We sell ready-to-run toys through model and toy shops, and want a radio-controlled racing speedboat for children and beginners on ponds and pools.
We already supply the transmitter, the battery pack and its charger. Everything else is open.

1. A twin-propeller speedboat with a display stand, 60,000 a year. It is a middle-priced toy, so cost matters at every piece.
2. On its stand it stays within 620 mm long, 200 mm wide and 180 mm high, and weighs at most 1.3 kg with stand and battery, to suit our carton and a child's hands.
3. It takes our nickel-metal hydride pack: 7.2 V, 1,800 mAh, 135 x 47 x 25 mm, 290 g, with its own 20 A resettable fuse. The pack comes out for charging without tools.
4. It runs at least 15 minutes at full speed on a charge, and draws at most 50 W in steady running.
5. It planes on flat water and steers both ways. Running ahead only is enough.
6. It obeys our 27 MHz transmitter at 70 m.
7. The propellers must not start out of the water, and must stop when the signal is lost.
8. A propeller jammed by weed, with its motor stalled, must damage nothing.
9. It withstands 30 N sideways on either propeller's support, and 50 N pressed down on the cockpit roof.
10. Hitting a pool wall at full speed must not shift the battery.
11. It is used in fresh water, with spray over it. Spray must not reach the electronics, and a swamped boat must stay afloat.
12. The stand packs flat and goes together, and comes apart, by hand.

## Design

**What the pack allows**

The pack settles the power. Emptied in 15 minutes, 1.8 Ah gives 7.2 A, or 52 W, so the 50 W limit and the running time say the same thing. I aim well below, at about 4.6 A for the whole boat.

The other loads follow from speed. At about 3.7 m/s the 290 g pack carries ½ x 0.29 x 3.7² = 2 J into a wall. If the boat stops in 10 mm, the pack pushes forward with 200 N.

**Two shafts and no rudder**

One motor with a rudder needs a servo and a linkage, and still has two holes to seal. To keep the same disc area, its single propeller grows from 30 to 42 mm, and its torque heels the boat. With two fixed shafts of opposite hand the torques cancel, and slowing one motor steers. The price is that the boat doesn't steer without power.

I drive directly. A reduction gear would turn a larger, more efficient propeller, but costs two gearboxes and their noise. Each 380-size can motor runs free at 12,200 rpm and stalls at 62 mN m and 12.4 A. A two-bladed propeller, 30 mm across with 32 mm pitch, should take 10 mN m and 2.3 A at 9,900 rpm. The motor bears 11 mN m continuously, so there is no room for more pitch. That fixes the speed: 165 turns a second x 32 mm = 5.3 m/s, and with 30 per cent slip 3.7 m/s, or 13 km/h.

Water cooling needs a pickup that silts up. A motor takes 2.3 A x 7.2 V = 16.6 W and gives 10.4 W, so it loses 6.2 W at most, and a clip-on finned sink brings its surface to 105 cm². At 12 W/m²K it warms by 6.2 / (0.0105 x 12) = 49 K, so air may do for the motor. It won't do for fingers: on a 25 °C day the bare sinks reach 74 °C, and more as the closed hull warms, right beside the pack that a child lifts out. So a guard of glass-filled nylon stands over motors and sinks, open below and 2.9 mm clear of the fins. Above each motor it has ten slots of 4.5 x 19 mm, too narrow for a child's finger. They open 8.6 cm², where the sink itself covers 7.4 cm². The pack's lead lies in a trough between the motors and lifts out with the pack. The guard still slows the air, so before release motors and guard are to be measured warm with the hatch shut, against the motor maker's limit.

**A thin shaft at 9,900 rpm**

The shafts lie 56 mm apart and rise 6 degrees toward the bow. Each is 2 mm stainless steel, 164 mm long, in a 4 mm brass tube with a bronze bush at each end. Stalled, it sees 16 x 62 / (π x 2³) = 39 MPa, and about 65 MPa at the grub screw's flat. The steel yields in shear at some 140 MPa, so strength isn't the limit. Whirling is. With 134 mm between the bushes, a bare 2 mm shaft whirls at about 12,900 rpm. A 1.5 mm shaft would whirl at 9,700, right where it runs. A PTFE liner fills most of the gap between shaft and tube, and epoxy in a pocket of the hull's forward frame holds the tube at its front bush. I estimate 12,400 rpm or more for the whole line.

Thrust goes from the propeller's hexagonal brass dog through a PTFE washer to the aft bush. Its flange passes it to the nylon bracket. The coupling is a rubber hose on two brass hubs, which keeps thrust off the motor and takes up 0.5 mm of offset. Between it and the front bush the shaft has 0.4 mm of end play.

The bracket's strut is 4.4 mm wide and about 10 mm long in section. A side load of 30 N on the shaft's housing has a 14 mm lever to the block: 420 N mm over 30 mm³ gives 14 MPa. Where it joins the block the strut is also twisted, by 30 N x 21 mm, or about 9 MPa of shear. Wet nylon yields at about 30 MPa, so it carries both. The tube alone would carry the load too, even at the housing's aft end: 30 x 18.6 / 4.8 = 116 MPa, which drawn brass (some 300 MPa) bears.

**Three shells, one opening**

The bottom is a V of about 19 degrees at the transom, with a hard chine and two spray strakes a side. Hull, deck and hatch are ABS, 1.8 mm thick. Vacuum-formed shells have cheaper moulds, but every boss, frame and seat would be glued in. At 60,000 a year I mould them with these in one piece. Sleeves for the tubes and spigots for the brackets stand out from the transom, so it needs a slide in the mould. It stands square to the shafts, and its holes are drilled in a jig.

The deck is cemented on, which leaves the hatch as the only joint that opens. A hinge would break the deck line. Instead a tongue at the hatch's nose goes under the foredeck, and two quarter-turn knobs hold its stern. A 4 mm foam gasket is squeezed by 1.4 mm and pushes back with about 35 N. Two thin frames across the canopy keep that push from bowing the hatch's sides.

The pack lies in a tray, strapped down. Cleats under the tray bear on the backs of two hull frames, and ribs ahead of those frames are meant to carry the 200 N of a crash, so it doesn't fall on two screws. Both motors share one mount of glass-filled nylon, since ABS would soften beside a hot motor. Two pegs set it in line before it is screwed down, and the guard shares its four screws.

**Water as the switch**

Five stainless screws sense the water: three in the transom and two in the keel. The motors start only when both places are wet, and run on while the keel is, because the transom dries on the plane. With 0.99 kg afloat the hull draws about 35 mm at level trim, and the transom contacts sit 29 mm above the keel. They are wet at rest, but not by much, so the true trim is to be worked out, and the contacts lowered if the bow sits deep. The probe is pulsed through a capacitor, so no direct current eats the contacts.

The board reads each motor's current. Over 2.5 A for 5 s, it holds that motor to 2.5 A; over 6 A for 0.3 s, it stops it until the stick is released. It sits in a box with a lapped lid, a foam pad and a weep hole. The signal leads leave downward in drip loops. The power sockets stand up through the lid under the hatch, 30 A for the pack and 15 A for each motor. The aerial runs high on the starboard side, away from the motors, and three capacitors quiet each motor.

**Putting it together**

Contacts and brackets go into the bare hull, then the tubes, which line the brackets up before their screws are tightened. The motors follow as one unit on their mount, with the guard set over them, then the shafts from astern. Only when both lines turn freely is the epoxy poured. Tray, receiver and bow float come next, then the deck. The pack goes in and out through the hatch. The screws of mount, tray and receiver also lie under that opening, but the tubes are there for good.

The stand is four flat ABS plates that slot together. Its snaps have 45 degree backs, so they pull apart by hand.

**Against the brief**

1. Twin propellers and stand: met. Cost: not costed; moulds, bought parts and assembly are still to be priced.
2. Size: met, at 553 x 176 x 162 mm within 620 x 200 x 180 mm. Mass: met by estimate, at 1.04 kg with stand; it could grow by a quarter.
3. Pack: met. It has 1.5 mm of room across and 2 mm along, and comes out by two knobs, a strap and a plug.
4. Running time: met by sum, 1.8 / 4.6 = 0.39 h, or 23 minutes against 15. Draw: 4.6 x 7.2 = 33 W, and 5 x 8.4 = 42 W at the board's limit on a fresh pack, under 50 W: met.
5. Planing and steering: to be tested. 13 km/h is fast enough to plane at this length, but slow for something called a racer, and it falls further if the blades draw air. The buyer has yet to say if it's enough; more takes a stronger motor.
6. Reach of 70 m: to be tested.
7. Starting and stopping: the circuit provides for both; to be tested, with the decoder's program still to be written.
8. Jammed propeller: shaft and plugs bear the stall (12.4 A on 15 A, 25 A on 30 A). The grip of hose, grub screws and dog, and the current limit, are to be tested.
9. 30 N: strut and tube met by sum, bracket screws to be tested. 50 N on the roof: to be tested, as the hatch sinks further into its gasket.
10. Wall: to be tested, once the bending of cleats and ribs is worked out.
11. Spray: to be tested. Swamped: to be tested, and thin. The float displaces 0.43 litre, against roughly 0.39 kg of sunk weight (pack 190 g, motors 135 g, the rest 66 g), so it must grow into the empty bow ahead of it.
12. Stand: met. Its plates are 3.1 mm thick at most, and each snap, bent 0.6 mm, lets go at about 3 N.

Some weak spots remain. A propeller that hops clear of the water on a fresh pack can reach the whirling speed, so the decoder's program must throttle back a motor whose current drops to idling. The aerial's loose end can reach the starboard propeller, so it must be tied up before running. That hazard stays open until the deck has a clip to hold it clear. There is no switch and no drain plug: the boat is isolated by pulling the pack's plug, and emptied through the hatch.

design.py (build123d, millimetres) builds the pieces and their assembly, and ends with product, the parts list, where each made piece names the folder of its shop programs. Its other words: bodies: what moves as one, the first standing still; joins: how the copies of a body hold; joints: a tree, each at 0 in the pose drawn; after: joints that move first; holds_by: the pair that keeps a setting, or hand, or load; stops: copies that meet at the end of a range; cables: drawn only; order: each copy with the way it comes from, and how far; show: about six seconds of the product at work; in_place: wound, tied or threaded where it sits; yearly: how many are made in a year; spec: the ratings, loads, sizes and flows of such a product; turn: leaves its place by turning; drives: what moves each axis; balances: it walks, flies, swims or balances. Part 1 of 2:

FILE: design.py
"""Twin-screw RC speedboat on its stand. x to starboard, y toward the bow, z up; the transom is at y = 0."""
import functools
import math
from bisect import bisect

from build123d import *


# ---- Lines of hull, deck and hatch
WALL = 1.8  # all three shells
LAND = 1.5  # upright edge of the deck
RIM = 2  # flange of the hull, which the deck is cemented to
LIP_INSET, LIP_W, LIP_H = 2.05, 1.3, 1.2  # locates the deck on the flange
# y, height of the seam between hull and deck
SHEER = [(-40, 91.5), (-23, 95.5), (-6, 100), (20, 107.5), (47, 113), (77, 116.5), (110, 118), (145, 117.8), (200, 116.2), (285, 114.2), (390, 113), (540, 111)]
# y at the edge, sweep aft at the middle, half-breadth, rise, fullness, depth of the valleys
DECK = [
    (-6, 17.5, 88, 0, 5.5, 0), (-5.6, 17, 88, 2.5, 5.5, 0.2), (-4.4, 15.5, 87.9, 6.8, 5.5, 2), (-2, 12, 87.8, 11.3, 5.5, 6.3),
    (2.5, 6.5, 87.6, 13.9, 5.5, 10), (11, 1.5, 87.2, 14, 5.5, 10.9), (26, 0, 86.4, 13.8, 5.5, 10.6), (50, 0, 85.2, 13.6, 5, 9.6),
    (85, 0, 83.3, 13.3, 4.2, 7.2), (130, 0, 81, 13, 3.6, 3.7), (185, 0, 78.3, 13, 3, 0.7), (240, 0, 75.6, 13.5, 2.7, 0),
    (290, 0, 71.5, 14.2, 2.5, 0), (345, 0, 63.3, 14.3, 2.4, 0), (395, 0, 51.6, 13.2, 2.3, 0), (440, 0, 37.3, 11.3, 2.3, 0),
    (472, 0, 25.3, 9.1, 2.3, 0), (493, -0.5, 16.6, 7, 2.3, 0), (505, -2, 11.2, 5, 2.3, 0), (511, -4, 8.1, 3, 2.3, 0),
    (513.3, -5.2, 6.7, 1.3, 2.3, 0), (514, -5.5, 6.2, 0, 2.3, 0)]
# share of the half-breadth, share of the valley's depth
DECK_SECTION = [(0, 0.28), (0.1, 0.33), (0.2, 0.52), (0.29, 0.83), (0.38, 1), (0.46, 0.76), (0.54, 0.36), (0.62, 0.08), (0.7, 0), (0.79, 0), (0.86, 0), (0.92, 0), (0.965, 0), (0.99, 0), (1, 0)]
# y, half-breadth, foot, rise, fullness, height of the spine
CANOPY = [
    (-2, 43, 100.6, 14, 2, 0), (20, 43, 104.6, 16, 2, 0.2), (45, 44, 109.5, 17.5, 2, 2), (75, 47, 114, 19.5, 2, 5.5),
    (105, 50, 118.5, 22.5, 1.9, 6), (135, 52, 121, 27.5, 1.9, 4), (165, 53, 121.5, 31, 2.1, 1.7), (195, 53, 121.5, 30.8, 2.3, 0),
    (220, 50, 121.5, 26.3, 2.5, 0), (240, 43, 121.5, 20.6, 2.7, 0), (255, 34, 121.5, 14.8, 2.8, 0), (265, 25, 121.5, 8.8, 2.8, 0),
    (270, 18, 121.5, 4.6, 2.8, 0)]
# share of the half-breadth, share of the spine's height
CANOPY_SECTION = [(0, 1), (0.06, 0.88), (0.14, 0.6), (0.26, 0.3), (0.4, 0.1), (0.55, 0), (0.7, 0), (0.83, 0), (0.93, 0), (1, 0)]
# y, middle, half-breadth, foot, rise of the blind air scoops
SCOOP = [
    (70, 13, 10, 113, 12), (100, 19, 14, 117, 18.3), (130, 23.5, 16, 120, 23.3), (155, 26, 16.5, 121.5, 25.8),
    (170, 26.5, 16.5, 122, 25.8), (174, 26.5, 16.2, 122, 23.3), (176, 26.5, 15.6, 122, 17.5), (178, 26.5, 14.8, 122, 9)]
# z, trailing edge, leading edge, half thickness
FIN = [(113, 8.5, 90, 13), (119, 11.3, 89, 9.3), (124, 12.6, 87, 7.2), (131, 12.4, 80, 6.3), (138, 11.8, 62, 5.2), (145, 11.1, 43, 4), (152, 10.4, 30, 3.1), (158, 10, 22, 2.3), (161, 10.8, 18.3, 1.7), (162.3, 12.4, 15.8, 0.9)]
CANOPY_BLEND, SCOOP_BLEND, FIN_BLEND = 6, 5, 2
FIN_WALL, FIN_CORE = 1.5, 12.5  # the core's aft edge is drafted
# y, keel, half-breadth and height of the chine, half-breadth under the flange
HULL = [
    (-15, 41, 57.2, 60.2, 64), (40, 41, 58.6, 62, 68), (100, 41, 60.7, 63.8, 73.5), (160, 41.2, 62.8, 66, 76), (220, 41.8, 63.8, 68.3, 74),
    (280, 44, 62.3, 71.7, 69.9), (335, 50, 55.8, 77, 63.3), (385, 61, 44.8, 85.3, 52.8), (430, 75.5, 31.7, 94.3, 39.4),
    (465, 88.5, 20.3, 101, 26.7), (492, 99, 11, 105, 15.7), (513, 107.3, 2.8, 108.4, 5.3)]
STRAKES = [(0.34, 14, 2.5, 330), (0.63, 7, 2, 390)]  # share of the chine's breadth, width, depth, forward end
TRANSOM_FLAT, TRANSOM_R = 35, 70  # half-breadth of the flat middle, radius of the quarters
SPRUE_Y, SPRUE_D, SPRUE_Z = 225, 7, 40.8  # pad on the keel

# ---- Drive lines. Stations run aft along the shaft from the transom, heights square to it.
SHAFT_X, SHAFT_Z, SHAFT_TILT = 28, 55, 6
DRIVE = Pos(0, 0, SHAFT_Z) * Rot(90 + SHAFT_TILT, 0, 0)
SHAFT_D, SHAFT_L, SHAFT_END = 2, 164, 33  # pushed home in its coupling, the shaft has 0.4 of end float
SHAFT_FLAT, SHAFT_FLAT_L, SHAFT_CHAMFER = 0.6, 6, 0.3  # for the grub screw
THREAD_PITCH, THREAD_L = 0.4, 4.8  # M2, for the propeller's nut
TUBE_D, TUBE_BORE, TUBE_L, TUBE_END = 4, 2.8, 144, 20.6
BUSH_SEAT, BUSH_SEAT_L = 3, 5.5  # reamed at both ends
TUBE_SEAT, SADDLE_D, SEAT_LEAD_IN = 4.1, 4.4, 0.4
LINER_BORE, LINER_D, LINER_PLAY = 2.2, 2.7, 0.5  # PTFE sleeving, which keeps the long shaft from whirling
BUSH_BORE, BUSH_D, BUSH_L = 2.1, 2.95, 5  # set in retaining compound
BUSH_FLANGE_D, BUSH_FLANGE = 5, 0.7  # the aft flange stops the tube on the bracket and passes the thrust to it
LEAD_IN = 0.2  # on small turned and formed pieces
THRUST_BORE, THRUST_D, THRUST_T = 2.2, 5, 0.3  # PTFE washer M2
SLEEVE_D, SLEEVE_OUT, SLEEVE_IN = 6.6, 2, 8
# Epoxy in a pocket of the forward frame holds each tube at its bush, so the line first whirls at 12,400 rpm or more
POCKET_Y, POCKET_Z, POCKET_W, POCKET_L, POCKET_H, POTTING_H = 114.5, 71.5, 6, 9, 22, 10
DOG_AT = TUBE_END + BUSH_FLANGE + THRUST_T
DOG_AF, DOG_L, DOG_PROUD, DOG_PLAY = 4, 4, 0.3, 0.1  # drives the hub and takes the nut's pull
KNURL_D = 2.08  # the dog slips over the thread and is pressed on this raised knurl
HUB_AT, HUB_D, HUB_L, HUB_BORE = DOG_AT + DOG_PROUD, 7.6, 7.5, 2.1
PROP_PITCH, PROP_RAKE, PROP_CLOCK = 32, 9, 32
# angle ahead of the trailing edge, radius of the outline, thickness at the root
BLADE = [(0, 15, 1.5), (11, 14.9, 1.9), (22, 14.6, 2.2), (33, 13.8, 2.4), (44, 12.4, 2.4), (55, 9.8, 2), (66, 4.9, 1.3)]
BLADE_ROOT, BLADE_EDGE, BLADE_AFT = 2.6, 0.8, 6.8
# Flexible coupling: a rubber hose on two knurled hubs takes up 0.5 of offset and keeps the thrust off the motor
COUPLING_D, COUPLING_L, COUPLING_CHAMFER, SPIGOT_D, SPIGOT_L = 9, 6.5, 0.4, 6, 6
MOTOR_BORE, SHAFT_BORE = 2.35, 2.05  # blind: each shaft stops on the floor of its hub
HOSE_BORE, HOSE_D, HOSE_L = 5, 9, 16
GRUB_D, GRUB_L = 3, 3
# 380-size can motor
MOTOR_AT, MOTOR_D, MOTOR_L, MOTOR_CAP, MOTOR_TAB, MOTOR_TAB_X, MOTOR_TAB_W, MOTOR_TAB_T = -160, 27.7, 37.8, 5.5, 5, 9.1, 2.8, 0.4
MOTOR_SHAFT_D, MOTOR_SHAFT_L, MOTOR_BOSS_D, MOTOR_BOSS_H, MOTOR_SCREW_X, MOTOR_SCREW_D = 2.3, 12, 10, 2, 8, 2.5
MOTOR_HUB_AT, COUPLING_AT = MOTOR_AT + MOTOR_SHAFT_L - COUPLING_L, SHAFT_END - SHAFT_L + COUPLING_L  # the hubs' mouths
SINK_AT, SINK_L, SINK_WALL, SINK_GAP, SINK_H, SINK_FINS, SINK_PITCH, SINK_FIN_T = -12.5, 25, 1, 120, 26, 8, 4, 0.8  # clear of the can's windows
DISC_D, DISC_T, DISC_LEAD, DISC_AT, DISC_DROP, DISC_REACH = 5, 2.2, 0.5, -MOTOR_L - 3.9, 6, 11  # suppressor capacitors
# Shaft bracket: (station, height)
BLOCK_W, BLOCK = 7, [(-1, 14), (6.5, 14), (6.5, 30.5), (-1, 30.5)]
STRUT_W, STRUT = 4.4, [(5, 15), (10, 12), (10.6, 0), (19.8, 0), (20.4, 15.5), (13, 26.8), (5, 27.5)]
HOUSING_D, HOUSING_NOSE_D, HOUSING = 7.2, 5.4, (8, 12.5, TUBE_END)
HOUSING_SEAM, BASE_W, BASE_T = 0.3, 7.8, 2  # the ring round the housing, and the plate under the block
NUB_D, NUB_H, NUB_END = 2, 14, 23.5
BRACKET_SCREWS = (17.5, 26.5)  # heights
KEY_H, KEY_W, KEY_R, KEY_L, KEY_PLAY = sum(BRACKET_SCREWS) / 2, 3.8, 0.8, 1.5, 0.1  # a spigot on the transom enters the block's pocket
CONTACTS, CONTACT_H = (-5, 14.5, 21), 15  # water contacts across the transom
CONTACT_D, CONTACT_SEAT, CONTACT_L, CONTACT_HEAD_D, CONTACT_HEAD_H = 1.6, 1.7, 5, 3.2, 1.3  # stainless screws M1.6, set in sealant
CONTACT_NUT_AF, CONTACT_NUT_H = 3.2, 1.3  # clamps a tag that is soldered to its lead beforehand
TAG_HOLE, TAG_RING, TAG_T, TAG_BEND, TAG_TAIL, TAG_W, TAG_EYE, TAG_ANGLE = 1.8, 4.2, 0.3, 3, 6, 2.2, 1, 45
KEEL_CONTACTS, KEEL_CONTACT_L, KEEL_PAD_D = (14, 62), 16, 4.4  # two more in the keel stay wet on the plane
PILLAR_Z, PILLAR_FLOOR, PILLAR_D, PILLAR_BORE = 53, 44, 4.8, 2  # lift their tags out of the bilge water

# ---- Hatch and its seat
HATCH_HALF, HATCH_AFT, HATCH_L, HATCH_NOSE, HATCH_R = 59, 6, 278, 70, 4
SEAT_Z, SEAT_TILT, SEAT_W = 100, 4, 5.5
SEAT = Pos(0, HATCH_AFT, SEAT_Z) * Rot(SEAT_TILT, 0, 0)
SEAM, WELL_DRAFT = 0.5, 0.75
SKIRT_INSET, SKIRT_W = 1.8, 1.2  # presses on the gasket
GASKET_INSET, GASKET_W, GASKET_T, GASKET_SQUEEZE = 0.2, 5, 4, 1.4  # soft closed-cell EPDM sponge, pushes back with about 35 N
HATCH_FRAMES, HATCH_RIB_T, HATCH_FRAME_LIFT = (150, 225), 0.9, 6  # tie the canopy's sides, which the gasket then lifts by 0.3 only
GUIDE_X, GUIDE_PLAY = 44, 0.2  # two ribs slide down the seat's aft edge and push the hatch forward into its well
GUIDE = [(-0.3, 18), (0, 0), (0.5, -4), (3.6, -8.5), (5.5, -8.5), (14, 18)]  # ahead of and above that edge
TONGUE_Y, TONGUE_Z, TONGUE_T, TONGUE_W = HATCH_AFT + HATCH_L - 14, 114.5, 2, 24
TONGUE_SCREWS = [(-7.5, 0), (7.5, 0), (0, -16)]
TONGUE_HEEL, TONGUE_RAMP, TONGUE_TIP = -20, (7, 13), 15  # from its forward screws
TONGUE_RIB_X, TONGUE_RIB_T, TONGUE_RIB_H = 3.7, 1.7, 5
DRAIN_X, DRAIN_Z, DRAIN_END, DRAIN_FLARE = 33, 105.2, -14, 55  # V notches that drain the hatch's well through the valleys
HINGE_Y, HINGE_Z, HATCH_LIFT = HATCH_AFT + HATCH_L - 3, 130, 12  # the hatch tilts about its nose, then draws off aft
CATCH_X, CATCH_Y, PAD_Z, CATCH_GAP = 56.5, -0.8, 116.7, 0.25  # an O-ring holds the head off the deck's pad
CATCH_Z = PAD_Z + CATCH_GAP
CATCH_D, CATCH_H, CATCH_RIM, NOSE_L, NOSE_W, NOSE_Z, NOSE_T = 10.8, 5.5, 1.2, 11.5, 5.4, 2.65, 2.6
RAMP_H, RAMP_ANGLE = 1.6, 52  # under the nose, draws the hatch down on its gasket
STEM_D, STEM_L, STEM_PLAY, CATCH_BOSS_D = 4.5, 7, 0.25, 10.6
RING_CORD, RING_ROOM_D, RING_ROOM_H = 1.5, 8.8, 0.9  # O-ring 4.5 x 1.5, squeezed 23 %
KEEPER_Y, KEEPER_L, DETENT = 8.6, 2.8, 0.3  # the nose rides over a ridge, drops on its land and meets a stop
KEEPER = [(-7.5, -5), (-5, 2.1), (-2.75, 2.1), (-2.65, 0), (0.75, 0), (1.15, DETENT), (1.45, DETENT), (3, -1.2), (3, -5)]  # outboard of the catch, above the land
CATCH_TURN = 310  # until the nose meets the back of the stop
AERIAL_X, AERIAL_Y, AERIAL_Z, AERIAL_D = 66, 70, 128.9, 1
BUNG_HEAD_D, BUNG_HEAD_H = 4.6, 1
BUNG_HOLE, BUNG_D, BUNG_L, BEAD_D, BEAD_L = 3, 3.4, 3.5, 4, 2  # the hole squeezes the bung onto the wire
AERIAL_CLIPS, AERIAL_RUN_Z, AERIAL_CLIP_H, AERIAL_CLIP_LIP = (90, 155, 220), 105, 3, 2.5  # slotted ribs high on the starboard side

# ---- Inside
SMALL, LARGE = 2.2, 2.9  # tapping screws ST2.2 and ST2.9
PILOT = {SMALL: 1.75, LARGE: 2.3}
CLEAR = {SMALL: 2.5, LARGE: 3.2}
BOSS = {SMALL: 4.6, LARGE: 6}
DRAFT, RIB_DRAFT, THIN = 1, 0.7, 1.5
FRAMES, FRAME_T, FRAME_GAP, CLIP_X, CLIP_W, CLIP_DEPTH = (45, 118), 1.1, 10, 40, 3.4, 5
BUTTRESS_X, BUTTRESS_L, GUSSET_L, CLEAT_W, CLEAT_H, CLEAT_PLAY = 13, 24, 20, 32, 4, 0.15  # carry the pack when the boat hits a wall
_, MOUNT_Y, MOUNT_Z = (DRIVE * Pos(0, 0, MOTOR_AT)).position
MOUNT_T, MOUNT_HALF, MOUNT_TOP, MOUNT_LOBE = 2.5, 46, 13, 8
FOOT_X, FOOT_SCREWS, FOOT_W, FOOT_L, FOOT_T = 49.5, (7, 20), 11, 25, 2.2
PEG_Y, PEG_D, PEG_H, PEG_HOLE, PEG_SLOT = sum(FOOT_SCREWS) / 2, 2.4, 1.6, 2.55, 3.1  # locate the mount: a hole to port, a slot to starboard
# Vented guard that keeps fingers off motors and sinks; it stands on the mount's feet
GUARD_Y, GUARD_W, GUARD_L, GUARD_H, GUARD_SILL = 21.4, 92.8, 47.4, 30.5, 11.4  # inside; the sill clears the mount's plate
GUARD_TROUGH, GUARD_LEAD_W, GUARD_NOTCH_W, GUARD_NOTCH_L = 13, 4, 9, 6  # for the pack's lead, the motors' leads and the mount's screws
GUARD_VENT_W, GUARD_VENT_L, GUARD_VENT_Y, GUARD_VENTS = 4.5, 19, 10.75, (15, 41, 5)
PACK_W, PACK_L, PACK_H, PACK_Y = 47, 135, 25, 81  # six sub-C cells in two sticks
TRAY_Z, TRAY_H, TRAY_FLOOR, TRAY_SCREWS, KEEL_BOSS_Z = 69.5, 16, 17.8, (-50, 50), 53
TRAY_W, TRAY_L = 48.5, 137  # inside
TRAY_HALF, TRAY_END = TRAY_W / 2 + THIN, TRAY_L / 2 + THIN
STRAP_W, STRAP_T = 16, 1
BOARD_W, BOARD_L, BOARD_T, BOARD_R = 64, 48, 1.6, 2
BOARD_HOLES = [(s * x, y) for s in (-1, 1) for x, y in ((13.2, -20.3), (28.5, 20.5))]
BOX_Y, BOX_Z, BOX_W, BOX_L, BOX_R, BOX_EAR_X, BOX_EAR_Y = 244, 70, 68, 52, 4, 41, -8  # both screws and every plug lie under the hatch
POST_H, HEAD_ROOM, PAD_T, PAD_SQUEEZE, PAD_HUG = 7, 6.1, 2, 0.7, 0.2  # a foam pad under the lid seals the rim and collars the power sockets
PAD_POST = BOSS[SMALL] - 2 * PAD_HUG
BOARD_Z = BOX_Z + THIN + POST_H
LID_Z = BOARD_Z + BOARD_T + HEAD_ROOM
BOX_H = LID_Z - PAD_T + PAD_SQUEEZE - BOX_Z
LID_SKIRT, LID_PLAY, WINDOW_PLAY = 7, 0.3, 0.3
KERB_W, KERB_H = 1.1, 1.4  # keeps water on the lid out of its windows
COWL_OUT, COWL_W, COWL_R = 5, 13, 2  # the signal leads leave the box downward, under a cowl on each side
WEEP_Y, WEEP_D = -20, 2.5  # drains the box at its low end
BULK_AT, BULK_ROOM = (0, -3), 7.6  # the tall capacitor stands in a hole of the pad
# Upright plug pairs. AMASS XT: pitch, width, depth, keyed corner, height of the socket, depth of its mouth, grip of the plug, pin, hole in the board
XT60, XT30 = (7.2, 15.5, 8.1, 2.5, 16, 7.5, 8.2, 4.3, 4.5), (5, 10.2, 5.2, 1.3, 10.7, 5.5, 5, 1.6, 1.8)
# Side-entry plug pairs, shut in under the lid. JST PH: back, floor and mouth of the socket and end of the plug, from the row of pins
PH_BACK, PH_FLOOR, PH_MOUTH, PH_REACH = -1.35, 1.4, 6.25, 8.25
PH_PITCH, PH_END, PH_H, PH_WALL, PH_PIN, PH_HOLE = 2, 1.95, 4.8, 0.6, 0.5, 0.75
XT_WALL, POWER_ROW, MOTOR_PORT_X, PIN_TAIL = 0.7, -15, 23.5, 3
POWER_PORTS = [(XT60, 0, 0), (XT30, -MOTOR_PORT_X, 0), (XT30, MOTOR_PORT_X, 180)]  # pack, port and starboard motor: kind, x, turn
SIGNAL_ROW, SIGNAL_PORT_X, SIGNAL_D = 11.5, 18.5, 1
SENSOR_POLES, AERIAL_POLES = 4, 2
SIGNAL_PORTS = [(SENSOR_POLES, -1), (AERIAL_POLES, 1)]  # with the side that the mouth faces
NOTCH_DEPTH = PAD_SQUEEZE + SIGNAL_D + 0.1  # in the box's rim, where the leads lie under the foam
GRIP = 0.04  # by which a plug is tight in its socket
FLOAT = [(300, 53, 51, 76, 57, 122), (420, 79, 28, 97, 31, 119)]  # y, keel, half-breadth and height of the chine, half-breadth at the top, top
FLOAT_FRAMES = (325, 395)

# ---- Stand
PLATE, SLOT_PLAY, HALVING = 2.5, 0.1, 18
FINGER_T, FINGER_SLIT, FINGER_TIP, BARB, BARB_Z = 1.6, 1, 2.6, 0.7, 4.7  # clicks into a window of the rail; its 45 degree back lets it pull out
STAND_Y, CRADLE_SPAN, CRADLE_FOOT, CRADLE_ARCH = 186.5, 166, 57.5, 9.5
REAR_TOP, REAR_EYE, REAR_HOLES = 55, (25, 27.5), ((50, 13.5), (49, 28), (48, 42.5))
FRONT_TOP, FRONT_EYE, FRONT_HOLES = 39.5, (19.5, 27.5), ((48, 12), (43, 25.5), (38, 39))
EYE_D, HOLE_D = 21, 7.5
RAIL_X, RAIL_L, RAIL_H, RAIL_EAR, EAR_RAMP = 41, 188, 21, 31, (58, 70)
RAIL_HOLE_Y, RAIL_HOLE_PITCH, RAIL_HOLE_Z = 36, 16.3, 10
BADGE_L, BADGE_H, BADGE_T = 53, 16, 0.6

SIDES = (-1, 1)
UP = (Align.CENTER, Align.CENTER, Align.MIN)
DOWN = (Align.CENTER, Align.CENTER, Align.MAX)
FLIP = Rot(180, 0, 0)


def slope(degrees):
    return math.tan(math.radians(degrees))


def read(table, at):
    """The row of a table of lines at any station, on smooth curves that never overshoot the rows."""
    k = min(max(bisect([row[0] for row in table], at) - 1, 0), len(table) - 2)
    rates = [[(v - u) / (b[0] - a[0]) for u, v in zip(a, b)] for a, b in zip(table, table[1:])]
    slopes = [rates[0], *([2 * p * q / (p + q) if p * q > 0 else 0 for p, q in zip(a, b)] for a, b in zip(rates, rates[1:])), rates[-1]]
    step = table[k + 1][0] - table[k][0]
    t = (at - table[k][0]) / step
    return [(1 + 2 * t) * (1 - t) ** 2 * a + t * (1 - t) ** 2 * step * p + t * t * (3 - 2 * t) * b + t * t * (t - 1) * step * q
            for a, b, p, q in zip(table[k], table[k + 1], slopes[k], slopes[k + 1])]


def spaced(first, last, count):
    return [first + (last - first) * k / (count - 1) for k in range(count)]


def both_sides(half):
    return [(-x, *rest) for x, *rest in half[::-1] if x] + list(half)


def sheer(y):
    return read(SHEER, y)[1]


def bottom(x, y):
    """Height of the hull's V bottom."""
    _, keel, chine, knuckle, _ = read(HULL, y)
    return keel + (knuckle - keel) * abs(x) / chine


def seat(y):
    return SEAT_Z + (y - HATCH_AFT) * slope(SEAT_TILT)


def post(x, y, top, d, length, draft=DRAFT):
    """A boss that stands up to top and widens toward its root."""
    return Solid.make_cone(d / 2 + length * slope(draft), d / 2, length, Plane((x, y, top - length)))


def pilot(screw, depth):
    """The drafted hole for a tapping screw, from z = 0 down."""
    taper = depth * slope(RIB_DRAFT) / 2
    return Solid.make_cone(PILOT[screw] / 2 - taper, PILOT[screw] / 2 + taper, depth, Plane.XY.offset(-depth))


def vault(net, depth):
    """The solid under a surface that passes through a net of points."""
    return Solid.extrude(Face.make_surface_from_array_of_points(net, tol=0.005, min_deg=3), (0, 0, -depth))


def sunk(net, wall):
    """A net of points moved inward, square to its surface."""
    def way(line, k):
        return (line[min(k + 1, len(line) - 1)] - line[k]).normalized() + (line[k] - line[max(k - 1, 0)]).normalized() if 0 < k < len(line) - 1 else line[min(k + 1, len(line) - 1)] - line[max(k - 1, 0)]
    return [[p - way(row, j).cross(way([r[j] for r in net], i)).normalized() * wall for j, p in enumerate(row)] for i, row in enumerate(net)]


# ---- Outer bodies; with a wall, the rooms inside them

@functools.cache
def under_sheer(lift=0):
    with BuildPart() as below:
        with BuildSketch(Plane.YZ):
            with BuildLine():
                seam = Spline([(y, z + lift) for y, z in SHEER])
                Polyline(seam @ 0, (SHEER[0][0], 0), (SHEER[-1][0], 0), seam @ 1)
            make_face()
        extrude(amount=130, both=True)
    return below.part


@functools.cache
def deck_body(wall=0):
    net = []
    for y, sweep, half, rise, fullness, valley in DECK:
        inward = wall * math.copysign((sweep / DECK[0 if sweep > 0 else -1][1]) ** 2, sweep)
        row = []
        for u, dip in both_sides(DECK_SECTION):
            crown = (1 - abs(u) ** fullness) ** 0.62
            along = y - sweep * (1 - abs(u) ** 3.2)
            x = u * half - math.copysign(wall * abs(u) ** min(5, 0.3 + half / 8), u)
            row.append(Vector(x, along + inward, sheer(along) + LAND + rise * crown - valley * dip - wall * math.sqrt(crown) * min(rise / 8, 1) ** 0.7))
        net.append(row)
    return vault(net, 60 + 5 * wall)


@functools.cache
def canopy_body(wall=0):
    net = [[Vector(u * half, y, foot + rise * (1 - abs(u) ** fullness) + spine * share) for u, share in both_sides(CANOPY_SECTION)]
           for y, half, foot, rise, fullness, spine in CANOPY]
    return vault(sunk(net, wall), 45 + 2 * wall)


@functools.cache
def scoop_body(side, wall=0):
    turns = [math.radians(a) for a in range(-80, 81, 16)]
    net = [[Vector(side * x + (half - wall) * math.sin(a), y - wall * (k >= 4), foot + (rise - wall) * math.cos(a) ** 0.8) for a in turns]
           for k, (y, x, half, foot, rise) in enumerate(SCOOP)]
    return vault(net, 30 + 2 * wall)


@functools.cache
def fin_body(wall=0):
    """Teardrop sections, closer together toward the tip."""
    low, high = FIN[0][0], FIN[-1][0] - 2.4 * wall
    sections = []
    for rise in spaced(0, 1.45, 16):
        z, aft, fore, half = read(FIN, low + (high - low) * math.sin(rise) / math.sin(1.45))
        if wall:
            aft, fore, half = FIN_CORE + (z - low) * slope(DRAFT) + wall, fore - wall * (1.5 + (fore - aft) / 16), half - wall
        points = [Vector(half * math.sin(t) * (0.92 + 0.41 * math.cos(t)), (aft + fore) / 2 - (fore - aft) / 2 * math.cos(t), z) for t in spaced(0, 2 * math.pi, 17)[:-1]]
        sections.append(Wire([Edge.make_spline(points, periodic=True, parameters=list(range(17)))]))
    return Solid.make_loft(sections)


@functools.cache
def astern(wall=0):
    """All that lies behind the transom, which is square to the shafts."""
    with BuildPart() as behind:
        with BuildSketch(Plane.XZ.offset(30)):
            with Locations((0, -TRANSOM_R)):
                Rectangle(4 * TRANSOM_R, 3 * TRANSOM_R, align=(Align.CENTER, Align.MIN))
                SlotCenterToCenter(2 * TRANSOM_FLAT, 2 * (TRANSOM_R - wall), mode=Mode.SUBTRACT)
        extrude(amount=-110)
    return behind.part.moved(DRIVE)


@functools.cache
def hull_body(wall=0):
    sections = []
    for y in spaced(HULL[0][0], HULL[-1][0] - wall / 2, 24):
        _, keel, chine, knuckle, top = read(HULL, y)
        deadrise, stem = (knuckle - keel) / chine, read(HULL, y + 1)[1] - keel
        keel, chine, top = keel + wall * math.hypot(1, deadrise, stem), chine - 0.9 * wall, top - 0.8 * wall
        knuckle, z = keel + deadrise * chine, sheer(y) - RIM / 2 + 2 * wall
        flanks = [Edge.make_spline([Vector(s * chine, y, knuckle), Vector(s * (0.55 * chine + 0.45 * top), y, (knuckle + z) / 2), Vector(s * top, y, z)], parameters=[0, 1, 2]) for s in SIDES]
        sections.append(Wire([Edge.make_line((0, y, keel), (chine, y, knuckle)), flanks[1], Edge.make_line((top, y, z), (-top, y, z)), flanks[0], Edge.make_line((-chine, y, knuckle), (0, y, keel))]))
    return Solid.make_loft(sections)


def strake(side, share, width, depth, end):
    """A wedge along the bottom that fades out toward the bow."""
    sections = []
    for y in spaced(HULL[0][0] + 2, end, 12):
        x, left = share * read(HULL, y)[2], 1 - (max(y, 0) / end) ** 4
        inner, outer = x - width * (0.3 + 0.7 * left), x + 0.5
        sections.append(Wire.make_polygon([(side * inner, y, bottom(inner, y) + 0.6), (side * x, y, bottom(x, y) + 0.3 - (depth + 0.3) * left), (side * outer, y, bottom(outer, y) + 0.6)]))
    return Solid.make_loft(sections)


def hatch_outline(inset):
    half, shoulder = HATCH_HALF - inset, HATCH_L - HATCH_NOSE
    with BuildSketch() as outline:
        with BuildLine():
            FilletPolyline((-half, shoulder), (-half, inset), (half, inset), (half, shoulder), radius=max(HATCH_R - inset, 1))
            EllipticalCenterArc((0, shoulder), half, HATCH_NOSE - inset, start_angle=0, arc_size=180)
        make_face()
    return outline.sketch


def well(inset, lift, draft, height=50):
    """The hatch's outline drawn upward from the plane of its seat."""
    rims = [hatch_outline(inset - rise * slope(draft)).face().outer_wire().moved(Pos(0, 0, lift + rise) * SEAT) for rise in (0, height)]
    return Solid.make_loft(rims, ruled=True)


def float_body():
    sections = [Wire.make_polygon([(x, y, z) for x, z in both_sides([(0, keel), (chine, knuckle), (half, top - 9), (half / 2, top)])]) for y, keel, chine, knuckle, half, top in FLOAT]
    return Solid.make_loft(sections, ruled=True)


def frame(y, top, gap):
    """A drafted rib across the bottom, open at the keel for the bilge water."""
    depth = top - HULL[0][1]
    with BuildPart() as rib:
        with BuildSketch(Plane.XY.offset(top)):
            with Locations([(s * (gap + 35), y) for s in SIDES]):
                Rectangle(70, FRAME_T)
        with BuildSketch(Plane.XY.offset(top - depth)):
            with Locations([(s * (gap + 35), y) for s in SIDES]):
                Rectangle(70 + 2 * depth * slope(RIB_DRAFT), FRAME_T + 2 * depth * slope(RIB_DRAFT))
        tops, roots = rib.pending_faces[:2], rib.pending_faces[2:]
        for pair in zip(tops, roots):
            loft(pair)
    return rib.part


def gusset(x, y, top, run, reach):
    """A drafted rib along the bottom: level for run ahead of y, then sloping down to reach."""
    depth = top - HULL[0][1]
    with BuildPart() as rib:
        for z, thickness, length in ((top, FRAME_T, run), (top - depth, FRAME_T + 2 * depth * slope(RIB_DRAFT), reach)):
            with BuildSketch(Plane((x, y, z))):
                Rectangle(thickness, length, align=(Align.CENTER, Align.MIN))
        loft()
    return rib.part


def tube_pocket(wall, depth):
    """Drawn down from its rim: the pocket round a stern tube's forward end, or without a wall the room in it."""
    with BuildPart() as pocket:
        with BuildSketch():
            RectangleRounded(POCKET_W + 2 * wall, POCKET_L + 2 * wall, 0.8 + wall)
        extrude(amount=-depth, taper=-RIB_DRAFT if wall else RIB_DRAFT)
    return pocket.part


def aerial_clip(y):
    """A rib on the hull's side, with a tapered slot that the aerial is wedged in."""
    with BuildPart() as clip:
        add(frame(y, AERIAL_RUN_Z + AERIAL_CLIP_H, AERIAL_X - AERIAL_CLIP_LIP).solids().sort_by(Axis.X)[-1])
        with BuildSketch(Plane.XZ.offset(-y)):
            with Locations((AERIAL_X, AERIAL_RUN_Z - AERIAL_D / 2)):
                Polygon(*both_sides([(AERIAL_D / 2, 0), (AERIAL_D / 2 + 0.3, 2 * AERIAL_CLIP_H)]), align=None)
        extrude(amount=2 * FRAME_T, both=True, mode=Mode.SUBTRACT)
    return clip.part


# ---- Shells

POCKETS = [Pos(s * SHAFT_X, POCKET_Y, POCKET_Z) for s in SIDES]
HULL_BOSSES = [  # x, y, top, depth of the pilot hole
    *[(0, PACK_Y + y, KEEL_BOSS_Z, 9) for y in TRAY_SCREWS],
    *[(s * FOOT_X, MOUNT_Y + y, MOUNT_Z, 8.5) for s in SIDES for y in FOOT_SCREWS],
    *[(s * BOX_EAR_X, BOX_Y + BOX_EAR_Y, BOX_Z, 8.5) for s in SIDES]]
HULL_HOLES = [  # mouth, diameter, depth, lead-in; drilled in one jig
    *[(DRIVE * Pos(s * SHAFT_X, 0, SLEEVE_OUT), TUBE_SEAT, SLEEVE_OUT + SLEEVE_IN + 1, SEAT_LEAD_IN) for s in SIDES],
    *[(DRIVE * Pos(s * SHAFT_X, h), CLEAR[SMALL], 2 * WALL, 0) for s in SIDES for h in BRACKET_SCREWS],
    *[(DRIVE * Pos(x, CONTACT_H), CONTACT_SEAT, 2 * WALL, 0) for x in CONTACTS],
    *[(Pos(0, y, SPRUE_Z) * FLIP, CONTACT_SEAT, PILLAR_FLOOR - SPRUE_Z + 1, 0) for y in KEEL_CONTACTS]]


def hull_fittings():
    """Frames, tube sleeves and pockets, bosses and clips."""
    with BuildPart() as fittings:
        for y in FRAMES:
            add(frame(y, TRAY_Z, FRAME_GAP))
        with Locations(POCKETS):
            add(tube_pocket(FRAME_T, POCKET_H))
            add(tube_pocket(0, POCKET_H + 1), mode=Mode.SUBTRACT)
        with BuildSketch(Plane(DRIVE).offset(-2 * SLEEVE_IN)):  # saddles for the stern tubes
            with Locations([(s * SHAFT_X, 0) for s in SIDES]):
                Circle(SADDLE_D / 2)
                Polygon(*both_sides([(SADDLE_D / 2, 0), (SADDLE_D / 2 + 0.6, 16)]), align=None)
        extrude(amount=-TUBE_L, mode=Mode.SUBTRACT)
        with BuildSketch(Plane.XZ):  # notches that hold the wires above the bilge
            with Locations([(s * CLIP_X, TRAY_Z - CLIP_DEPTH) for s in SIDES]):
                Polygon((-CLIP_W / 2, 0), (CLIP_W / 2, 0), (CLIP_W / 2 + 0.2, 2 * CLIP_DEPTH), (-CLIP_W / 2 - 0.2, 2 * CLIP_DEPTH), align=None)
        extrude(amount=-TUBE_L, mode=Mode.SUBTRACT)
        for y in FLOAT_FRAMES:
            add(frame(y, bottom(32, y) + 8, FRAME_GAP / 2) - float_body())
        with BuildSketch(Plane(DRIVE).offset(-WALL / 2)):
            with Locations([(s * SHAFT_X, 0) for s in SIDES]):
                Circle(SLEEVE_D / 2)
                Polygon((-SLEEVE_D / 2, 0), (-SLEEVE_D / 2 - 0.2, -6), (SLEEVE_D / 2 + 0.2, -6), (SLEEVE_D / 2, 0), align=None)
        extrude(amount=WALL / 2 - SLEEVE_IN)
        for x, y, top, _ in HULL_BOSSES:
            add(post(x, y, top, BOSS[LARGE], 14))
        add([gusset(s * BUTTRESS_X, y, TRAY_Z - 0.5, 3, BUTTRESS_L) for s in SIDES for y in FRAMES])
        add([gusset(0, PACK_Y + y, KEEL_BOSS_Z - 0.5, BOSS[LARGE] / 2 + 1, GUSSET_L) for y in TRAY_SCREWS])
        for side in SIDES:
            first, last = FOOT_SCREWS
            add(gusset(side * FOOT_X, MOUNT_Y + first, MOUNT_Z - 0.5, last - first, last - first))
            add(post(side * FOOT_X, MOUNT_Y + PEG_Y, MOUNT_Z + PEG_H, PEG_D, 15))
            add(post(side * FOOT_X, MOUNT_Y + PEG_Y, MOUNT_Z + PEG_H + 0.5, PEG_D - 0.6, 0.5, 25))
        add([post(0, y, PILLAR_Z, PILLAR_D, 11.5) for y in KEEL_CONTACTS])
        add([aerial_clip(y) for y in AERIAL_CLIPS])
    return fittings.part


def hull_moulding():
    with BuildPart() as flange:
        add(deck_body().moved(Pos(0, 0, 20)))
        add(under_sheer(-RIM), mode=Mode.SUBTRACT)
    with BuildPart() as lip:
        add(deck_body(LIP_INSET).moved(Pos(0, 0, 20)))
        add(under_sheer(LIP_H), mode=Mode.INTERSECT)
        add(under_sheer(-RIM / 4), mode=Mode.SUBTRACT)
        add(deck_body(LIP_INSET + LIP_W).moved(Pos(0, 0, 25)), mode=Mode.SUBTRACT)
    with BuildPart() as room:
        add(hull_body(WALL))
        add(astern(WALL), mode=Mode.SUBTRACT)
        add(hull_fittings(), mode=Mode.SUBTRACT)
    with BuildPart() as hull:
        add(hull_body())
        add([strake(side, *row) for side in SIDES for row in STRAKES])
        add(astern(), mode=Mode.SUBTRACT)
        add(flange.part)
        add(under_sheer(), mode=Mode.INTERSECT)
        for y, d in ((SPRUE_Y, SPRUE_D), *((y, KEEL_PAD_D) for y in KEEL_CONTACTS)):
            with Locations((0, y, SPRUE_Z)):
                Cone(d / 2, d / 2 + 0.5, 3.4, align=UP)
        for side in SIDES:
            with BuildSketch(Plane(DRIVE * Pos(side * SHAFT_X, KEY_H))):
                RectangleRounded(KEY_W - KEY_PLAY, KEY_W - KEY_PLAY, KEY_R)
            extrude(amount=KEY_L, taper=SHAFT_TILT + 2 * DRAFT)
        with Locations([DRIVE * Pos(s * SHAFT_X, 0, -WALL / 2) for s in SIDES]):
            Cone(SLEEVE_D / 2 + 0.1, SLEEVE_D / 2 - 0.3, SLEEVE_OUT + WALL / 2, align=UP)
        add(room.part, mode=Mode.SUBTRACT)
        add(lip.part)
        for x, y, top, depth in HULL_BOSSES:
            with Locations((x, y, top)):
                add(pilot(LARGE, depth), mode=Mode.SUBTRACT)
        with Locations([(0, y, PILLAR_FLOOR) for y in KEEL_CONTACTS]):
            Cone(PILLAR_BORE / 2 - 0.1, PILLAR_BORE / 2, PILLAR_Z - PILLAR_FLOOR, align=UP, mode=Mode.SUBTRACT)
    return hull.part


def make_hull():
    moulding = hull_moulding()
    with BuildPart() as hull:
        add(moulding)
        for mouth, d, depth, lead_in in HULL_HOLES:
            with Locations(mouth * Pos(0, 0, -depth)):
                Cylinder(d / 2, depth + 1, align=UP, mode=Mode.SUBTRACT)
            if lead_in:
                with Locations(mouth):
                    Cone(d / 2 - 0.1, d / 2 + lead_in, lead_in + 0.1, align=DOWN, mode=Mode.SUBTRACT)
    return hull.part


def drains(sink):
    """The notches aft of the hatch, or with a sink the ridges that they leave under the deck."""
    with BuildPart() as notches:
        with BuildSketch(Plane.XZ.offset(-HATCH_AFT + (SEAM + WALL / 2 if sink else 0))):
            with Locations([(s * DRAIN_X, DRAIN_Z - sink) for s in SIDES]):
                Polygon(*both_sides([(0, 0), (7 * slope(DRAIN_FLARE), 7)]), align=None)
        extrude(amount=HATCH_AFT - DRAIN_END)
    return notches.part


def make_deck():
    catches = [(s * CATCH_X, CATCH_Y, PAD_Z) for s in SIDES]
    with BuildPart() as room:
        add(deck_body(WALL))
        add(under_sheer())
        add(well(-SEAM - WALL, -WALL, WELL_DRAFT), mode=Mode.SUBTRACT)
        add(drains(1.2 * WALL), mode=Mode.SUBTRACT)
        with Locations(catches):  # bosses under the catches
            Cone(CATCH_BOSS_D / 2 - 0.3, CATCH_BOSS_D / 2, 2 * (STEM_L - CATCH_GAP), mode=Mode.SUBTRACT)
    with BuildPart() as deck:
        add(deck_body())
        add([post(*at, CATCH_BOSS_D, 4.5, 28) for at in catches])
        add(post(AERIAL_X, AERIAL_Y, AERIAL_Z, BUNG_HEAD_D + 0.8, 4, 12))
        add(room.part, mode=Mode.SUBTRACT)
        add(well(-SEAM, 0, WELL_DRAFT), mode=Mode.SUBTRACT)
        add(well(SEAT_W, -2 * WALL, 0), mode=Mode.SUBTRACT)
        add(drains(0), mode=Mode.SUBTRACT)
        with Locations(catches):
            Cone(CATCH_D / 2 + 0.2, CATCH_D / 2 + 2.2, 2, align=UP, mode=Mode.SUBTRACT)
            CounterBoreHole((STEM_D + STEM_PLAY) / 2, RING_ROOM_D / 2, RING_ROOM_H, STEM_L)
        with Locations((AERIAL_X, AERIAL_Y, AERIAL_Z)):
            Hole(BUNG_HOLE / 2, 2 * BUNG_L)
    return deck.part


def hatch_ribs():
    """Two frames across the canopy and two guides under its aft lip."""
    with BuildPart() as frames:
        for y in HATCH_FRAMES:
            with BuildSketch(Plane((0, y, seat(y) + HATCH_FRAME_LIFT))):
                Rectangle(2 * HATCH_HALF, HATCH_RIB_T)
            extrude(amount=45, taper=-0.55)
        add(well(SKIRT_INSET + SKIRT_W / 2, 0, 0), mode=Mode.INTERSECT)
    edge = HATCH_AFT + SEAT_W
    with BuildPart() as guides:
        with BuildSketch(Plane.YZ):
            with Locations((edge + GUIDE_PLAY, seat(edge))):
                Polygon(*GUIDE, align=None)
        extrude(amount=HATCH_HALF, both=True)
        with BuildSketch(Plane.XZ):
            with Locations([(s * GUIDE_X, seat(edge) - 9) for s in SIDES]):
                Polygon(*both_sides([(FRAME_T / 2, 0), (FRAME_T / 2 + 30 * slope(0.55), 30)]), align=None)
        extrude(amount=-40, mode=Mode.INTERSECT)
    return [*frames.solids(), *guides.solids()]


def keeper(side):
    """What a catch's nose bears on: a ramp, a ridge, the land and a stop."""
    with BuildPart() as block:
        with BuildSketch(Plane.XZ):
            Polygon(*[(side * x, z) for x, z in KEEPER][::-side], align=None)
        extrude(amount=KEEPER_L, both=True)
        with BuildSketch(Plane.XY.offset(NOSE_T)):
            Rectangle(2 * CATCH_D, KEEPER_L)
        extrude(amount=-9, taper=-6, mode=Mode.INTERSECT)
    return block.part.moved(Pos(side * CATCH_X, KEEPER_Y, CATCH_Z + NOSE_Z))


def make_hatch():
    outline = well(0, -10, 0, 90)
    with BuildPart() as room:
        add(deck_body(WALL))
        add(canopy_body(WALL))
        add([scoop_body(side, WALL) for side in SIDES])
        add(fin_body(FIN_WALL))
        tip = GASKET_T - GASKET_SQUEEZE
        add(well(SKIRT_INSET, tip, RIB_DRAFT, 30) - well(SKIRT_INSET + SKIRT_W, tip - 1, -RIB_DRAFT, 32), mode=Mode.SUBTRACT)
        with Locations([(x, TONGUE_Y + y, TONGUE_Z) for x, y in TONGUE_SCREWS]):  # bosses for the tongue
            Cone(BOSS[SMALL] / 2, BOSS[SMALL] / 2 + 0.25, 24, align=UP, mode=Mode.SUBTRACT)
        add(hatch_ribs(), mode=Mode.SUBTRACT)
    with BuildPart() as hatch:
        add(deck_body() & outline)
        for bodies, radius in (([canopy_body()], CANOPY_BLEND), ([scoop_body(side) for side in SIDES], SCOOP_BLEND), ([fin_body()], FIN_BLEND)):
            add([body & outline for body in bodies])
            fillet([foot for foot in hatch.edges(Select.NEW) if foot.length > HATCH_L / 3], radius)
        add([keeper(side) for side in SIDES])
        add(outline, mode=Mode.INTERSECT)
        add(room.part, mode=Mode.SUBTRACT)
        with Locations([Pos(x, TONGUE_Y + y, TONGUE_Z) * FLIP for x, y in TONGUE_SCREWS]):
            add(pilot(SMALL, 12), mode=Mode.SUBTRACT)
    return hatch.part


def tongue_line():
    """Top of the tongue, which reaches under the hatch's seat."""
    lift = seat(TONGUE_Y + TONGUE_RAMP[1]) - WALL - TONGUE_Z
    return [(TONGUE_HEEL, 0), (TONGUE_RAMP[0], 0), (TONGUE_RAMP[1], lift), (TONGUE_TIP, lift - 0.4)]


def make_hatch_tongue():
    with BuildPart() as tongue:
        with BuildSketch(Plane.XY.offset(TONGUE_T)):  # two ribs carry the gasket's push from the tip to the screws
            with Locations([(s * TONGUE_RIB_X, TONGUE_HEEL) for s in SIDES]):
                Rectangle(TONGUE_RIB_T, TONGUE_TIP - TONGUE_HEEL, align=(Align.CENTER, Align.MIN))
        extrude(amount=-2 * TONGUE_T - TONGUE_RIB_H, taper=DRAFT)
        with BuildSketch(Plane.YZ):
            keel = [(TONGUE_HEEL + 0.5, 0.3 - TONGUE_T), (-4, -TONGUE_T - TONGUE_RIB_H), (4, -TONGUE_T - TONGUE_RIB_H), (TONGUE_RAMP[1], -TONGUE_T / 2)]
            Polygon(*keel, (TONGUE_TIP - 1, TONGUE_T / 2), (TONGUE_RAMP[1], TONGUE_T), (TONGUE_RAMP[0], -TONGUE_T / 2), (TONGUE_HEEL + 0.5, -TONGUE_T / 2), align=None)
        extrude(amount=TONGUE_W / 2, both=True, mode=Mode.INTERSECT)
        with BuildSketch(Plane.YZ):
            Polygon(*[(y, z - TONGUE_T) for y, z in tongue_line()], *tongue_line()[::-1], align=None)
        extrude(amount=TONGUE_W / 2, both=True)
        with BuildSketch() as plan:
            Polygon(*both_sides([(TONGUE_W / 4, TONGUE_HEEL), (TONGUE_W / 2, -4), (TONGUE_W / 2, 4), (TONGUE_W / 4, TONGUE_TIP)]), align=None)
            fillet(plan.vertices(), 2)
        extrude(amount=10, both=True, mode=Mode.INTERSECT)
        with Locations(TONGUE_SCREWS):
            Hole(CLEAR[SMALL] / 2)
    return tongue.part


def make_hatch_gasket():
    with BuildPart() as gasket:
        with BuildSketch():
            add(hatch_outline(GASKET_INSET))
            add(hatch_outline(GASKET_INSET + GASKET_W), mode=Mode.SUBTRACT)
        extrude(amount=GASKET_T)
    return gasket.part


def make_catch():
    with BuildPart() as catch:
        with BuildSketch(Plane.XZ):
            with BuildLine():
                Polyline((0, CATCH_H), (0, -STEM_L), (STEM_D / 2 - 0.4, -STEM_L), (STEM_D / 2 - STEM_L * slope(DRAFT), 0.3 - STEM_L), (STEM_D / 2, 0), (CATCH_D / 2, 0), (CATCH_D / 2, CATCH_RIM))
                crown = (CATCH_D / 2 - (CATCH_H - CATCH_RIM), CATCH_H)
                RadiusArc((CATCH_D / 2, CATCH_RIM), crown, CATCH_RIM - CATCH_H)
                Line(crown, (0, CATCH_H))
            make_face()
        revolve(axis=Axis.Z)
        with BuildSketch(Plane.XY.offset(NOSE_Z + RAMP_H), mode=Mode.PRIVATE) as plan:
            SlotCenterPoint((0, NOSE_L / 2 - 1), (0, NOSE_L - NOSE_W / 2), NOSE_W)
        nose = extrude(plan.sketch, amount=NOSE_T - RAMP_H, taper=8, mode=Mode.PRIVATE)
        add(nose.fillet(0.7, nose.edges().group_by(Axis.Z)[-1]))
        extrude(plan.sketch, amount=-RAMP_H, taper=RAMP_ANGLE)
        with BuildSketch():  # root of the nose
            Rectangle(NOSE_W - 0.1, CATCH_D, align=(Align.CENTER, Align.MIN))
            Circle(CATCH_D / 2 - 0.05, mode=Mode.INTERSECT)
        extrude(amount=NOSE_Z + RAMP_H + 0.1)
        with Locations(Pos(0, 0, -STEM_L) * FLIP):
            add(pilot(SMALL, STEM_L + NOSE_Z), mode=Mode.SUBTRACT)
    return catch.part


def make_aerial_bung():
    with BuildPart() as bung:
        Cylinder(BUNG_HEAD_D / 2, BUNG_HEAD_H, align=UP)
        fillet(bung.edges().sort_by(Axis.Z)[-1], 0.5)
        Cylinder(BUNG_D / 2, BUNG_L, align=DOWN)
        with Locations((0, 0, -BUNG_L)):
            Cone(BUNG_HOLE / 2 - 0.2, BEAD_D / 2, BEAD_L, align=DOWN)
        Hole(AERIAL_D / 2)
    return bung.part


def make_bow_float():  # keeps a swamped boat up
    with BuildPart() as block:
        add(float_body())
    return block.part


# ---- Drive lines; z runs aft along the shaft

def make_shaft_bracket():
    across = Plane(origin=(0, 0, 0), x_dir=(0, 0, 1), z_dir=(-1, 0, 0))
    nose, shoulder, end = HOUSING
    with BuildPart() as bracket:
        base = [(min(station, BASE_T), height + math.copysign(0.3, height - KEY_H)) for station, height in BLOCK]
        for outline, width, edge in ((STRUT, STRUT_W, 1.2), (BLOCK, BLOCK_W, 0.7), (base, BASE_W, 0.4)):
            with BuildSketch(across, mode=Mode.PRIVATE) as profile:
                Polygon(*outline, align=None)
            slab = extrude(across * profile.sketch_local, amount=width / 2, both=True, taper=2, mode=Mode.PRIVATE)
            add(slab.fillet(edge, [e for e in slab.edges() if abs(abs(e.center().X) - width / 2) < 0.01]))
        split(bisect_by=Plane.XY, keep=Keep.TOP)
        with BuildSketch(Plane.XZ):
            seam = [(HOUSING_D / 2, shoulder), (HOUSING_D / 2 - HOUSING_SEAM, shoulder + HOUSING_SEAM), (HOUSING_D / 2, shoulder + 2 * HOUSING_SEAM)]
            Polygon((0, nose), (HOUSING_NOSE_D / 2, nose + 0.1), *seam, (HOUSING_D / 2, end - 0.3), (HOUSING_D / 2 - 0.5, end), (0, end), align=None)
        revolve(axis=Axis.Z)
        with Locations((0, NUB_H, NUB_END)):
            Cone(NUB_D / 2 + 0.2, NUB_D / 2 - 0.2, 5, align=DOWN)
        with BuildSketch(Plane.XZ):  # the tube's seat is closest in the middle, where two drafted pins meet
            middle, flare = (nose + end) / 2, TUBE_SEAT / 2 + (end - nose) / 2 * slope(0.6)
            Polygon((0, nose - 1), (flare + 0.01, nose - 1), (TUBE_SEAT / 2, middle), (flare, end - LEAD_IN), (flare + LEAD_IN, end), (0, end), align=None)
        revolve(axis=Axis.Z, mode=Mode.SUBTRACT)
        with Locations([Pos(0, h) * FLIP for h in BRACKET_SCREWS]):
            add(pilot(SMALL, 5.4), mode=Mode.SUBTRACT)
        with BuildSketch():  # cores the block out from the transom side and takes its spigot
            with Locations((0, KEY_H)):
                RectangleRounded(KEY_W, KEY_W, KEY_R)
        extrude(amount=5, mode=Mode.SUBTRACT)
    return bracket.part

def blade_point(hand, angle, r, lift=0):
    """A point of the blade's middle surface, a raked helicoid; angle is counted ahead of the trailing edge."""
    turn = math.radians(PROP_CLOCK - angle)
    return Vector(hand * r * math.cos(turn), r * math.sin(turn), BLADE_AFT - PROP_PITCH * angle / 360 + (r - HUB_D / 2) * slope(PROP_RAKE) + lift)


def propeller(hand):
    blade = Solid.make_loft([
        Wire.make_polygon([blade_point(hand, angle, *corner) for corner in ((BLADE_ROOT, -root / 2), (r, -BLADE_EDGE / 2), (r, BLADE_EDGE / 2), (BLADE_ROOT, root / 2))])
        for angle, r, root in BLADE])
    with BuildPart() as screw:
        with BuildSketch(Plane.XZ):
            Polygon((0, 0), (HUB_D / 2, 0), (HUB_D / 2 - 0.1, HUB_L), (0, HUB_L), align=None)
        revolve(axis=Axis.Z)
        with PolarLocations(0, 2):
            add(blade)
        with BuildSketch():  # socket for the drive dog
            RegularPolygon((DOG_AF + DOG_PLAY) / 2, 6, major_radius=False)
        extrude(amount=DOG_L - DOG_PROUD, mode=Mode.SUBTRACT)
        Cone(DOG_AF / 2 + 0.5, DOG_AF / 2 - 0.1, 0.6, align=UP, mode=Mode.SUBTRACT)
        Cylinder(HUB_BORE / 2, HUB_L, align=UP, mode=Mode.SUBTRACT)
    return screw.part


def make_right_propeller():
    return propeller(1)


def make_left_propeller():
    return propeller(-1)


def make_propeller_shaft():
    with BuildPart() as shaft:
        Cylinder(SHAFT_D / 2, SHAFT_L, align=DOWN)
        chamfer(shaft.edges().filter_by(GeomType.CIRCLE), SHAFT_CHAMFER)
        with Locations((0, 0, DOG_AT + DOG_L / 2 - SHAFT_END)):
            Cylinder(KNURL_D / 2, DOG_L - 2 * SHAFT_CHAMFER)
        with Locations((0, SHAFT_FLAT, -SHAFT_L)):
            Box(SHAFT_D, 1, SHAFT_FLAT_L, align=(Align.CENTER, Align.MIN, Align.MIN), mode=Mode.SUBTRACT)
    return shaft.part


def make_drive_dog():
    with BuildPart() as dog:
        with BuildSketch():
            RegularPolygon(DOG_AF / 2, 6, major_radius=False)
        extrude(amount=DOG_L)
        with Locations(Pos(0, 0, DOG_L), FLIP):
            CounterSinkHole(SHAFT_D / 2, SHAFT_D / 2 + LEAD_IN, DOG_L, 90)
    return dog.part


def make_stern_tube():  # grease at both bushes keeps the water out
    with BuildPart() as tube:
        with BuildSketch():
            Circle(TUBE_D / 2)
            Circle(TUBE_BORE / 2, mode=Mode.SUBTRACT)
        extrude(amount=-TUBE_L)
        chamfer(tube.edges().filter_by(GeomType.CIRCLE).group_by(SortBy.RADIUS)[-1], LEAD_IN)
        with Locations(Location(), Pos(0, 0, -TUBE_L) * FLIP):
            CounterSinkHole(BUSH_SEAT / 2, BUSH_SEAT / 2 + LEAD_IN / 2, BUSH_SEAT_L, 90)
    return tube.part


def make_shaft_liner():
    with BuildPart() as liner:
        with BuildSketch(Plane.XY.offset(-BUSH_L - LINER_PLAY)):
            Circle(LINER_D / 2)
            Circle(LINER_BORE / 2, mode=Mode.SUBTRACT)
        extrude(amount=2 * (BUSH_L + LINER_PLAY) - TUBE_L)
    return liner.part


def make_shaft_bush():
    with BuildPart() as bush:
        Cylinder(BUSH_D / 2, BUSH_L, align=DOWN)
        chamfer(bush.edges().sort_by(Axis.Z)[0], LEAD_IN)
        Cylinder(BUSH_FLANGE_D / 2, BUSH_FLANGE, align=UP)
        with Locations((0, 0, BUSH_FLANGE)):
            CounterSinkHole(BUSH_BORE / 2, BUSH_BORE / 2 + LEAD_IN, counter_sink_angle=90)
    return bush.part


def hub(bore):
    """Half of the flexible coupling: its mouth lies on z = 0, and its spigot is knurled for the hose."""
    with BuildPart() as half:
        Cylinder(COUPLING_D / 2, COUPLING_L, align=UP)
        chamfer(half.edges().filter_by(GeomType.CIRCLE), COUPLING_CHAMFER)
        Cylinder(SPIGOT_D / 2, COUPLING_L + SPIGOT_L, align=UP)
        chamfer(half.edges().sort_by(Axis.Z)[-1], 2 * COUPLING_CHAMFER)
        with Locations(FLIP):
            CounterSinkHole(bore / 2, bore / 2 + LEAD_IN, COUPLING_L, 90)
        with Locations((0, 0, COUPLING_L / 2)):
            Cylinder(GRUB_D / 2, 2 * COUPLING_D, rotation=(90, 0, 0), mode=Mode.SUBTRACT)
    return half.part


def make_coupling():
    return hub(SHAFT_BORE)


def make_motor_hub():
    return hub(MOTOR_BORE)


def make_tube_potting():
    """Epoxy paste, which sets round the tube as it lies and fills the top of its pocket."""
    with BuildPart() as potting:
        add(tube_pocket(0, POTTING_H))
        with Locations(Pos(0, -POCKET_Y, -POCKET_Z) * DRIVE * Pos(0, 0, -POCKET_Y)):
            Cylinder(TUBE_D / 2 + 0.01, 2 * POCKET_L, mode=Mode.SUBTRACT)
    return potting.part


MOTOR_FACE = Plane(Rot(90 + SHAFT_TILT, 0, 0))


def make_motor_mount():
    with BuildPart() as mount:
        with BuildSketch():  # feet
            with Locations([(s * FOOT_X, -1) for s in SIDES]):
                Rectangle(FOOT_W, FOOT_L + 1, align=(Align.CENTER, Align.MIN))
        extrude(amount=FOOT_T)
        for side in SIDES:
            with BuildSketch(Plane.XZ.offset(2)):  # cheek between plate and foot
                Polygon(*[(side * x, z) for x, z in ((MOUNT_HALF - 2, 1), (MOUNT_HALF, 1), (MOUNT_HALF - 0.2, MOUNT_TOP), (MOUNT_HALF - 1.8, MOUNT_TOP))][::side], align=None)
            extrude(amount=-FOOT_L - 2)
        with BuildSketch(Plane.YZ):
            Polygon((1, MOUNT_TOP), (FOOT_L, FOOT_T), (FOOT_L + 1, FOOT_T), (FOOT_L + 1, MOUNT_TOP), align=None)
        extrude(amount=MOUNT_HALF + 1, both=True, mode=Mode.SUBTRACT)
        split(bisect_by=MOTOR_FACE, keep=Keep.BOTTOM)
        with BuildSketch(MOTOR_FACE):
            Polygon(*both_sides([(MOUNT_HALF, 0), (MOUNT_HALF - 0.25, MOUNT_TOP)]), align=None)
            SlotOverall(2 * MOUNT_HALF - 6, 2 * MOUNT_LOBE)
        extrude(amount=MOUNT_T)
        flare = MOUNT_T * slope(SHAFT_TILT + DRAFT)  # lets a level slide out of the tilted plate
        for x, d in ((0, MOTOR_BOSS_D + 0.1), (-MOTOR_SCREW_X, MOTOR_SCREW_D + 0.2), (MOTOR_SCREW_X, MOTOR_SCREW_D + 0.2)):
            with Locations([Location(MOTOR_FACE) * Pos(s * SHAFT_X + x, 0) for s in SIDES]):
                Cone(d / 2, d / 2 + flare, MOUNT_T, align=UP, mode=Mode.SUBTRACT)
        with BuildSketch():
            with Locations([(s * FOOT_X, y) for s in SIDES for y in FOOT_SCREWS]):
                Circle(CLEAR[LARGE] / 2)
            with Locations((-FOOT_X, PEG_Y)):
                Circle(PEG_HOLE / 2)
            with Locations((FOOT_X, PEG_Y)):
                SlotOverall(PEG_SLOT, PEG_HOLE)
        extrude(amount=FOOT_T, mode=Mode.SUBTRACT)
    return mount.part


def guard_body(wall=0):
    """Drawn up from the mount's feet, with a trough that the pack's lead lies in."""
    with BuildPart() as body:
        with BuildSketch():
            with Locations((0, GUARD_Y)):
                RectangleRounded(GUARD_W + 2 * wall, GUARD_L + 2 * wall, 2 + wall)
        extrude(amount=GUARD_H + wall, taper=DRAFT)
        with BuildSketch(Plane.XY.offset(GUARD_SILL + wall)):
            with Locations((0, GUARD_Y)):
                Rectangle(GUARD_TROUGH + 2 * (THIN - wall), 2 * GUARD_L)
        extrude(amount=GUARD_H, taper=-DRAFT, mode=Mode.SUBTRACT)
    return body.part


def make_motor_guard():
    """z = 0 is the top of the mount's feet."""
    with BuildPart() as guard:
        add(guard_body(THIN))
        with BuildSketch():  # feet
            with Locations([(s * FOOT_X, PEG_Y) for s in SIDES]):
                Rectangle(FOOT_W, FOOT_L - 3)
        extrude(amount=THIN)
        add(guard_body(), mode=Mode.SUBTRACT)
        with BuildSketch(Plane.XY.offset(GUARD_H - 1)):  # vents
            with Locations([(s * x, GUARD_Y + y) for s in SIDES for x in spaced(*GUARD_VENTS) for y in (-GUARD_VENT_Y, GUARD_VENT_Y)]):
                Rectangle(GUARD_VENT_W, GUARD_VENT_L)
        extrude(amount=2 * THIN, mode=Mode.SUBTRACT)
        with Locations((0, GUARD_Y - GUARD_L / 2)):  # room for the mount's plate
            Box(GUARD_W + 0.4, 4 * THIN, 2 * GUARD_SILL, mode=Mode.SUBTRACT)
        with Locations([(s * (SHAFT_X + k * MOTOR_TAB_X), GUARD_Y + GUARD_L / 2) for s in SIDES for k in SIDES]):  # the motors' leads
            Box(GUARD_LEAD_W, 4 * THIN, 2 * GUARD_SILL, mode=Mode.SUBTRACT)
        with Locations([(s * FOOT_X, y, THIN) for s in SIDES for y in FOOT_SCREWS]):  # let the screws and their driver down past the walls
            Box(GUARD_NOTCH_W, GUARD_NOTCH_L, GUARD_H + THIN, align=UP, mode=Mode.SUBTRACT)
            Hole(CLEAR[LARGE] / 2)
    return guard.part


# ---- Battery and receiver

def tray_body(wall=0):
    """The tray's outside: a flat floor, bevels that clear the couplings, drafted walls, and a cup round each screw."""
    bevel, sections = TRAY_HALF - TRAY_FLOOR, []
    for z, half in ((wall, TRAY_FLOOR - 0.4 * wall), (bevel + 0.4 * wall, TRAY_HALF - wall), (TRAY_H + wall, TRAY_HALF - wall + (TRAY_H - bevel) * slope(DRAFT))):
        sections.append(Wire.make_rect(2 * half, 2 * (TRAY_END - wall + z * slope(DRAFT)), Plane.XY.offset(z)))
    depth = TRAY_Z - KEEL_BOSS_Z
    cups = [Solid.make_cone(5 - wall, 5.4 - wall, depth + 1, Plane((0, y, wall - depth))) for y in TRAY_SCREWS]
    return Solid.make_loft(sections, ruled=True).fuse(*cups)
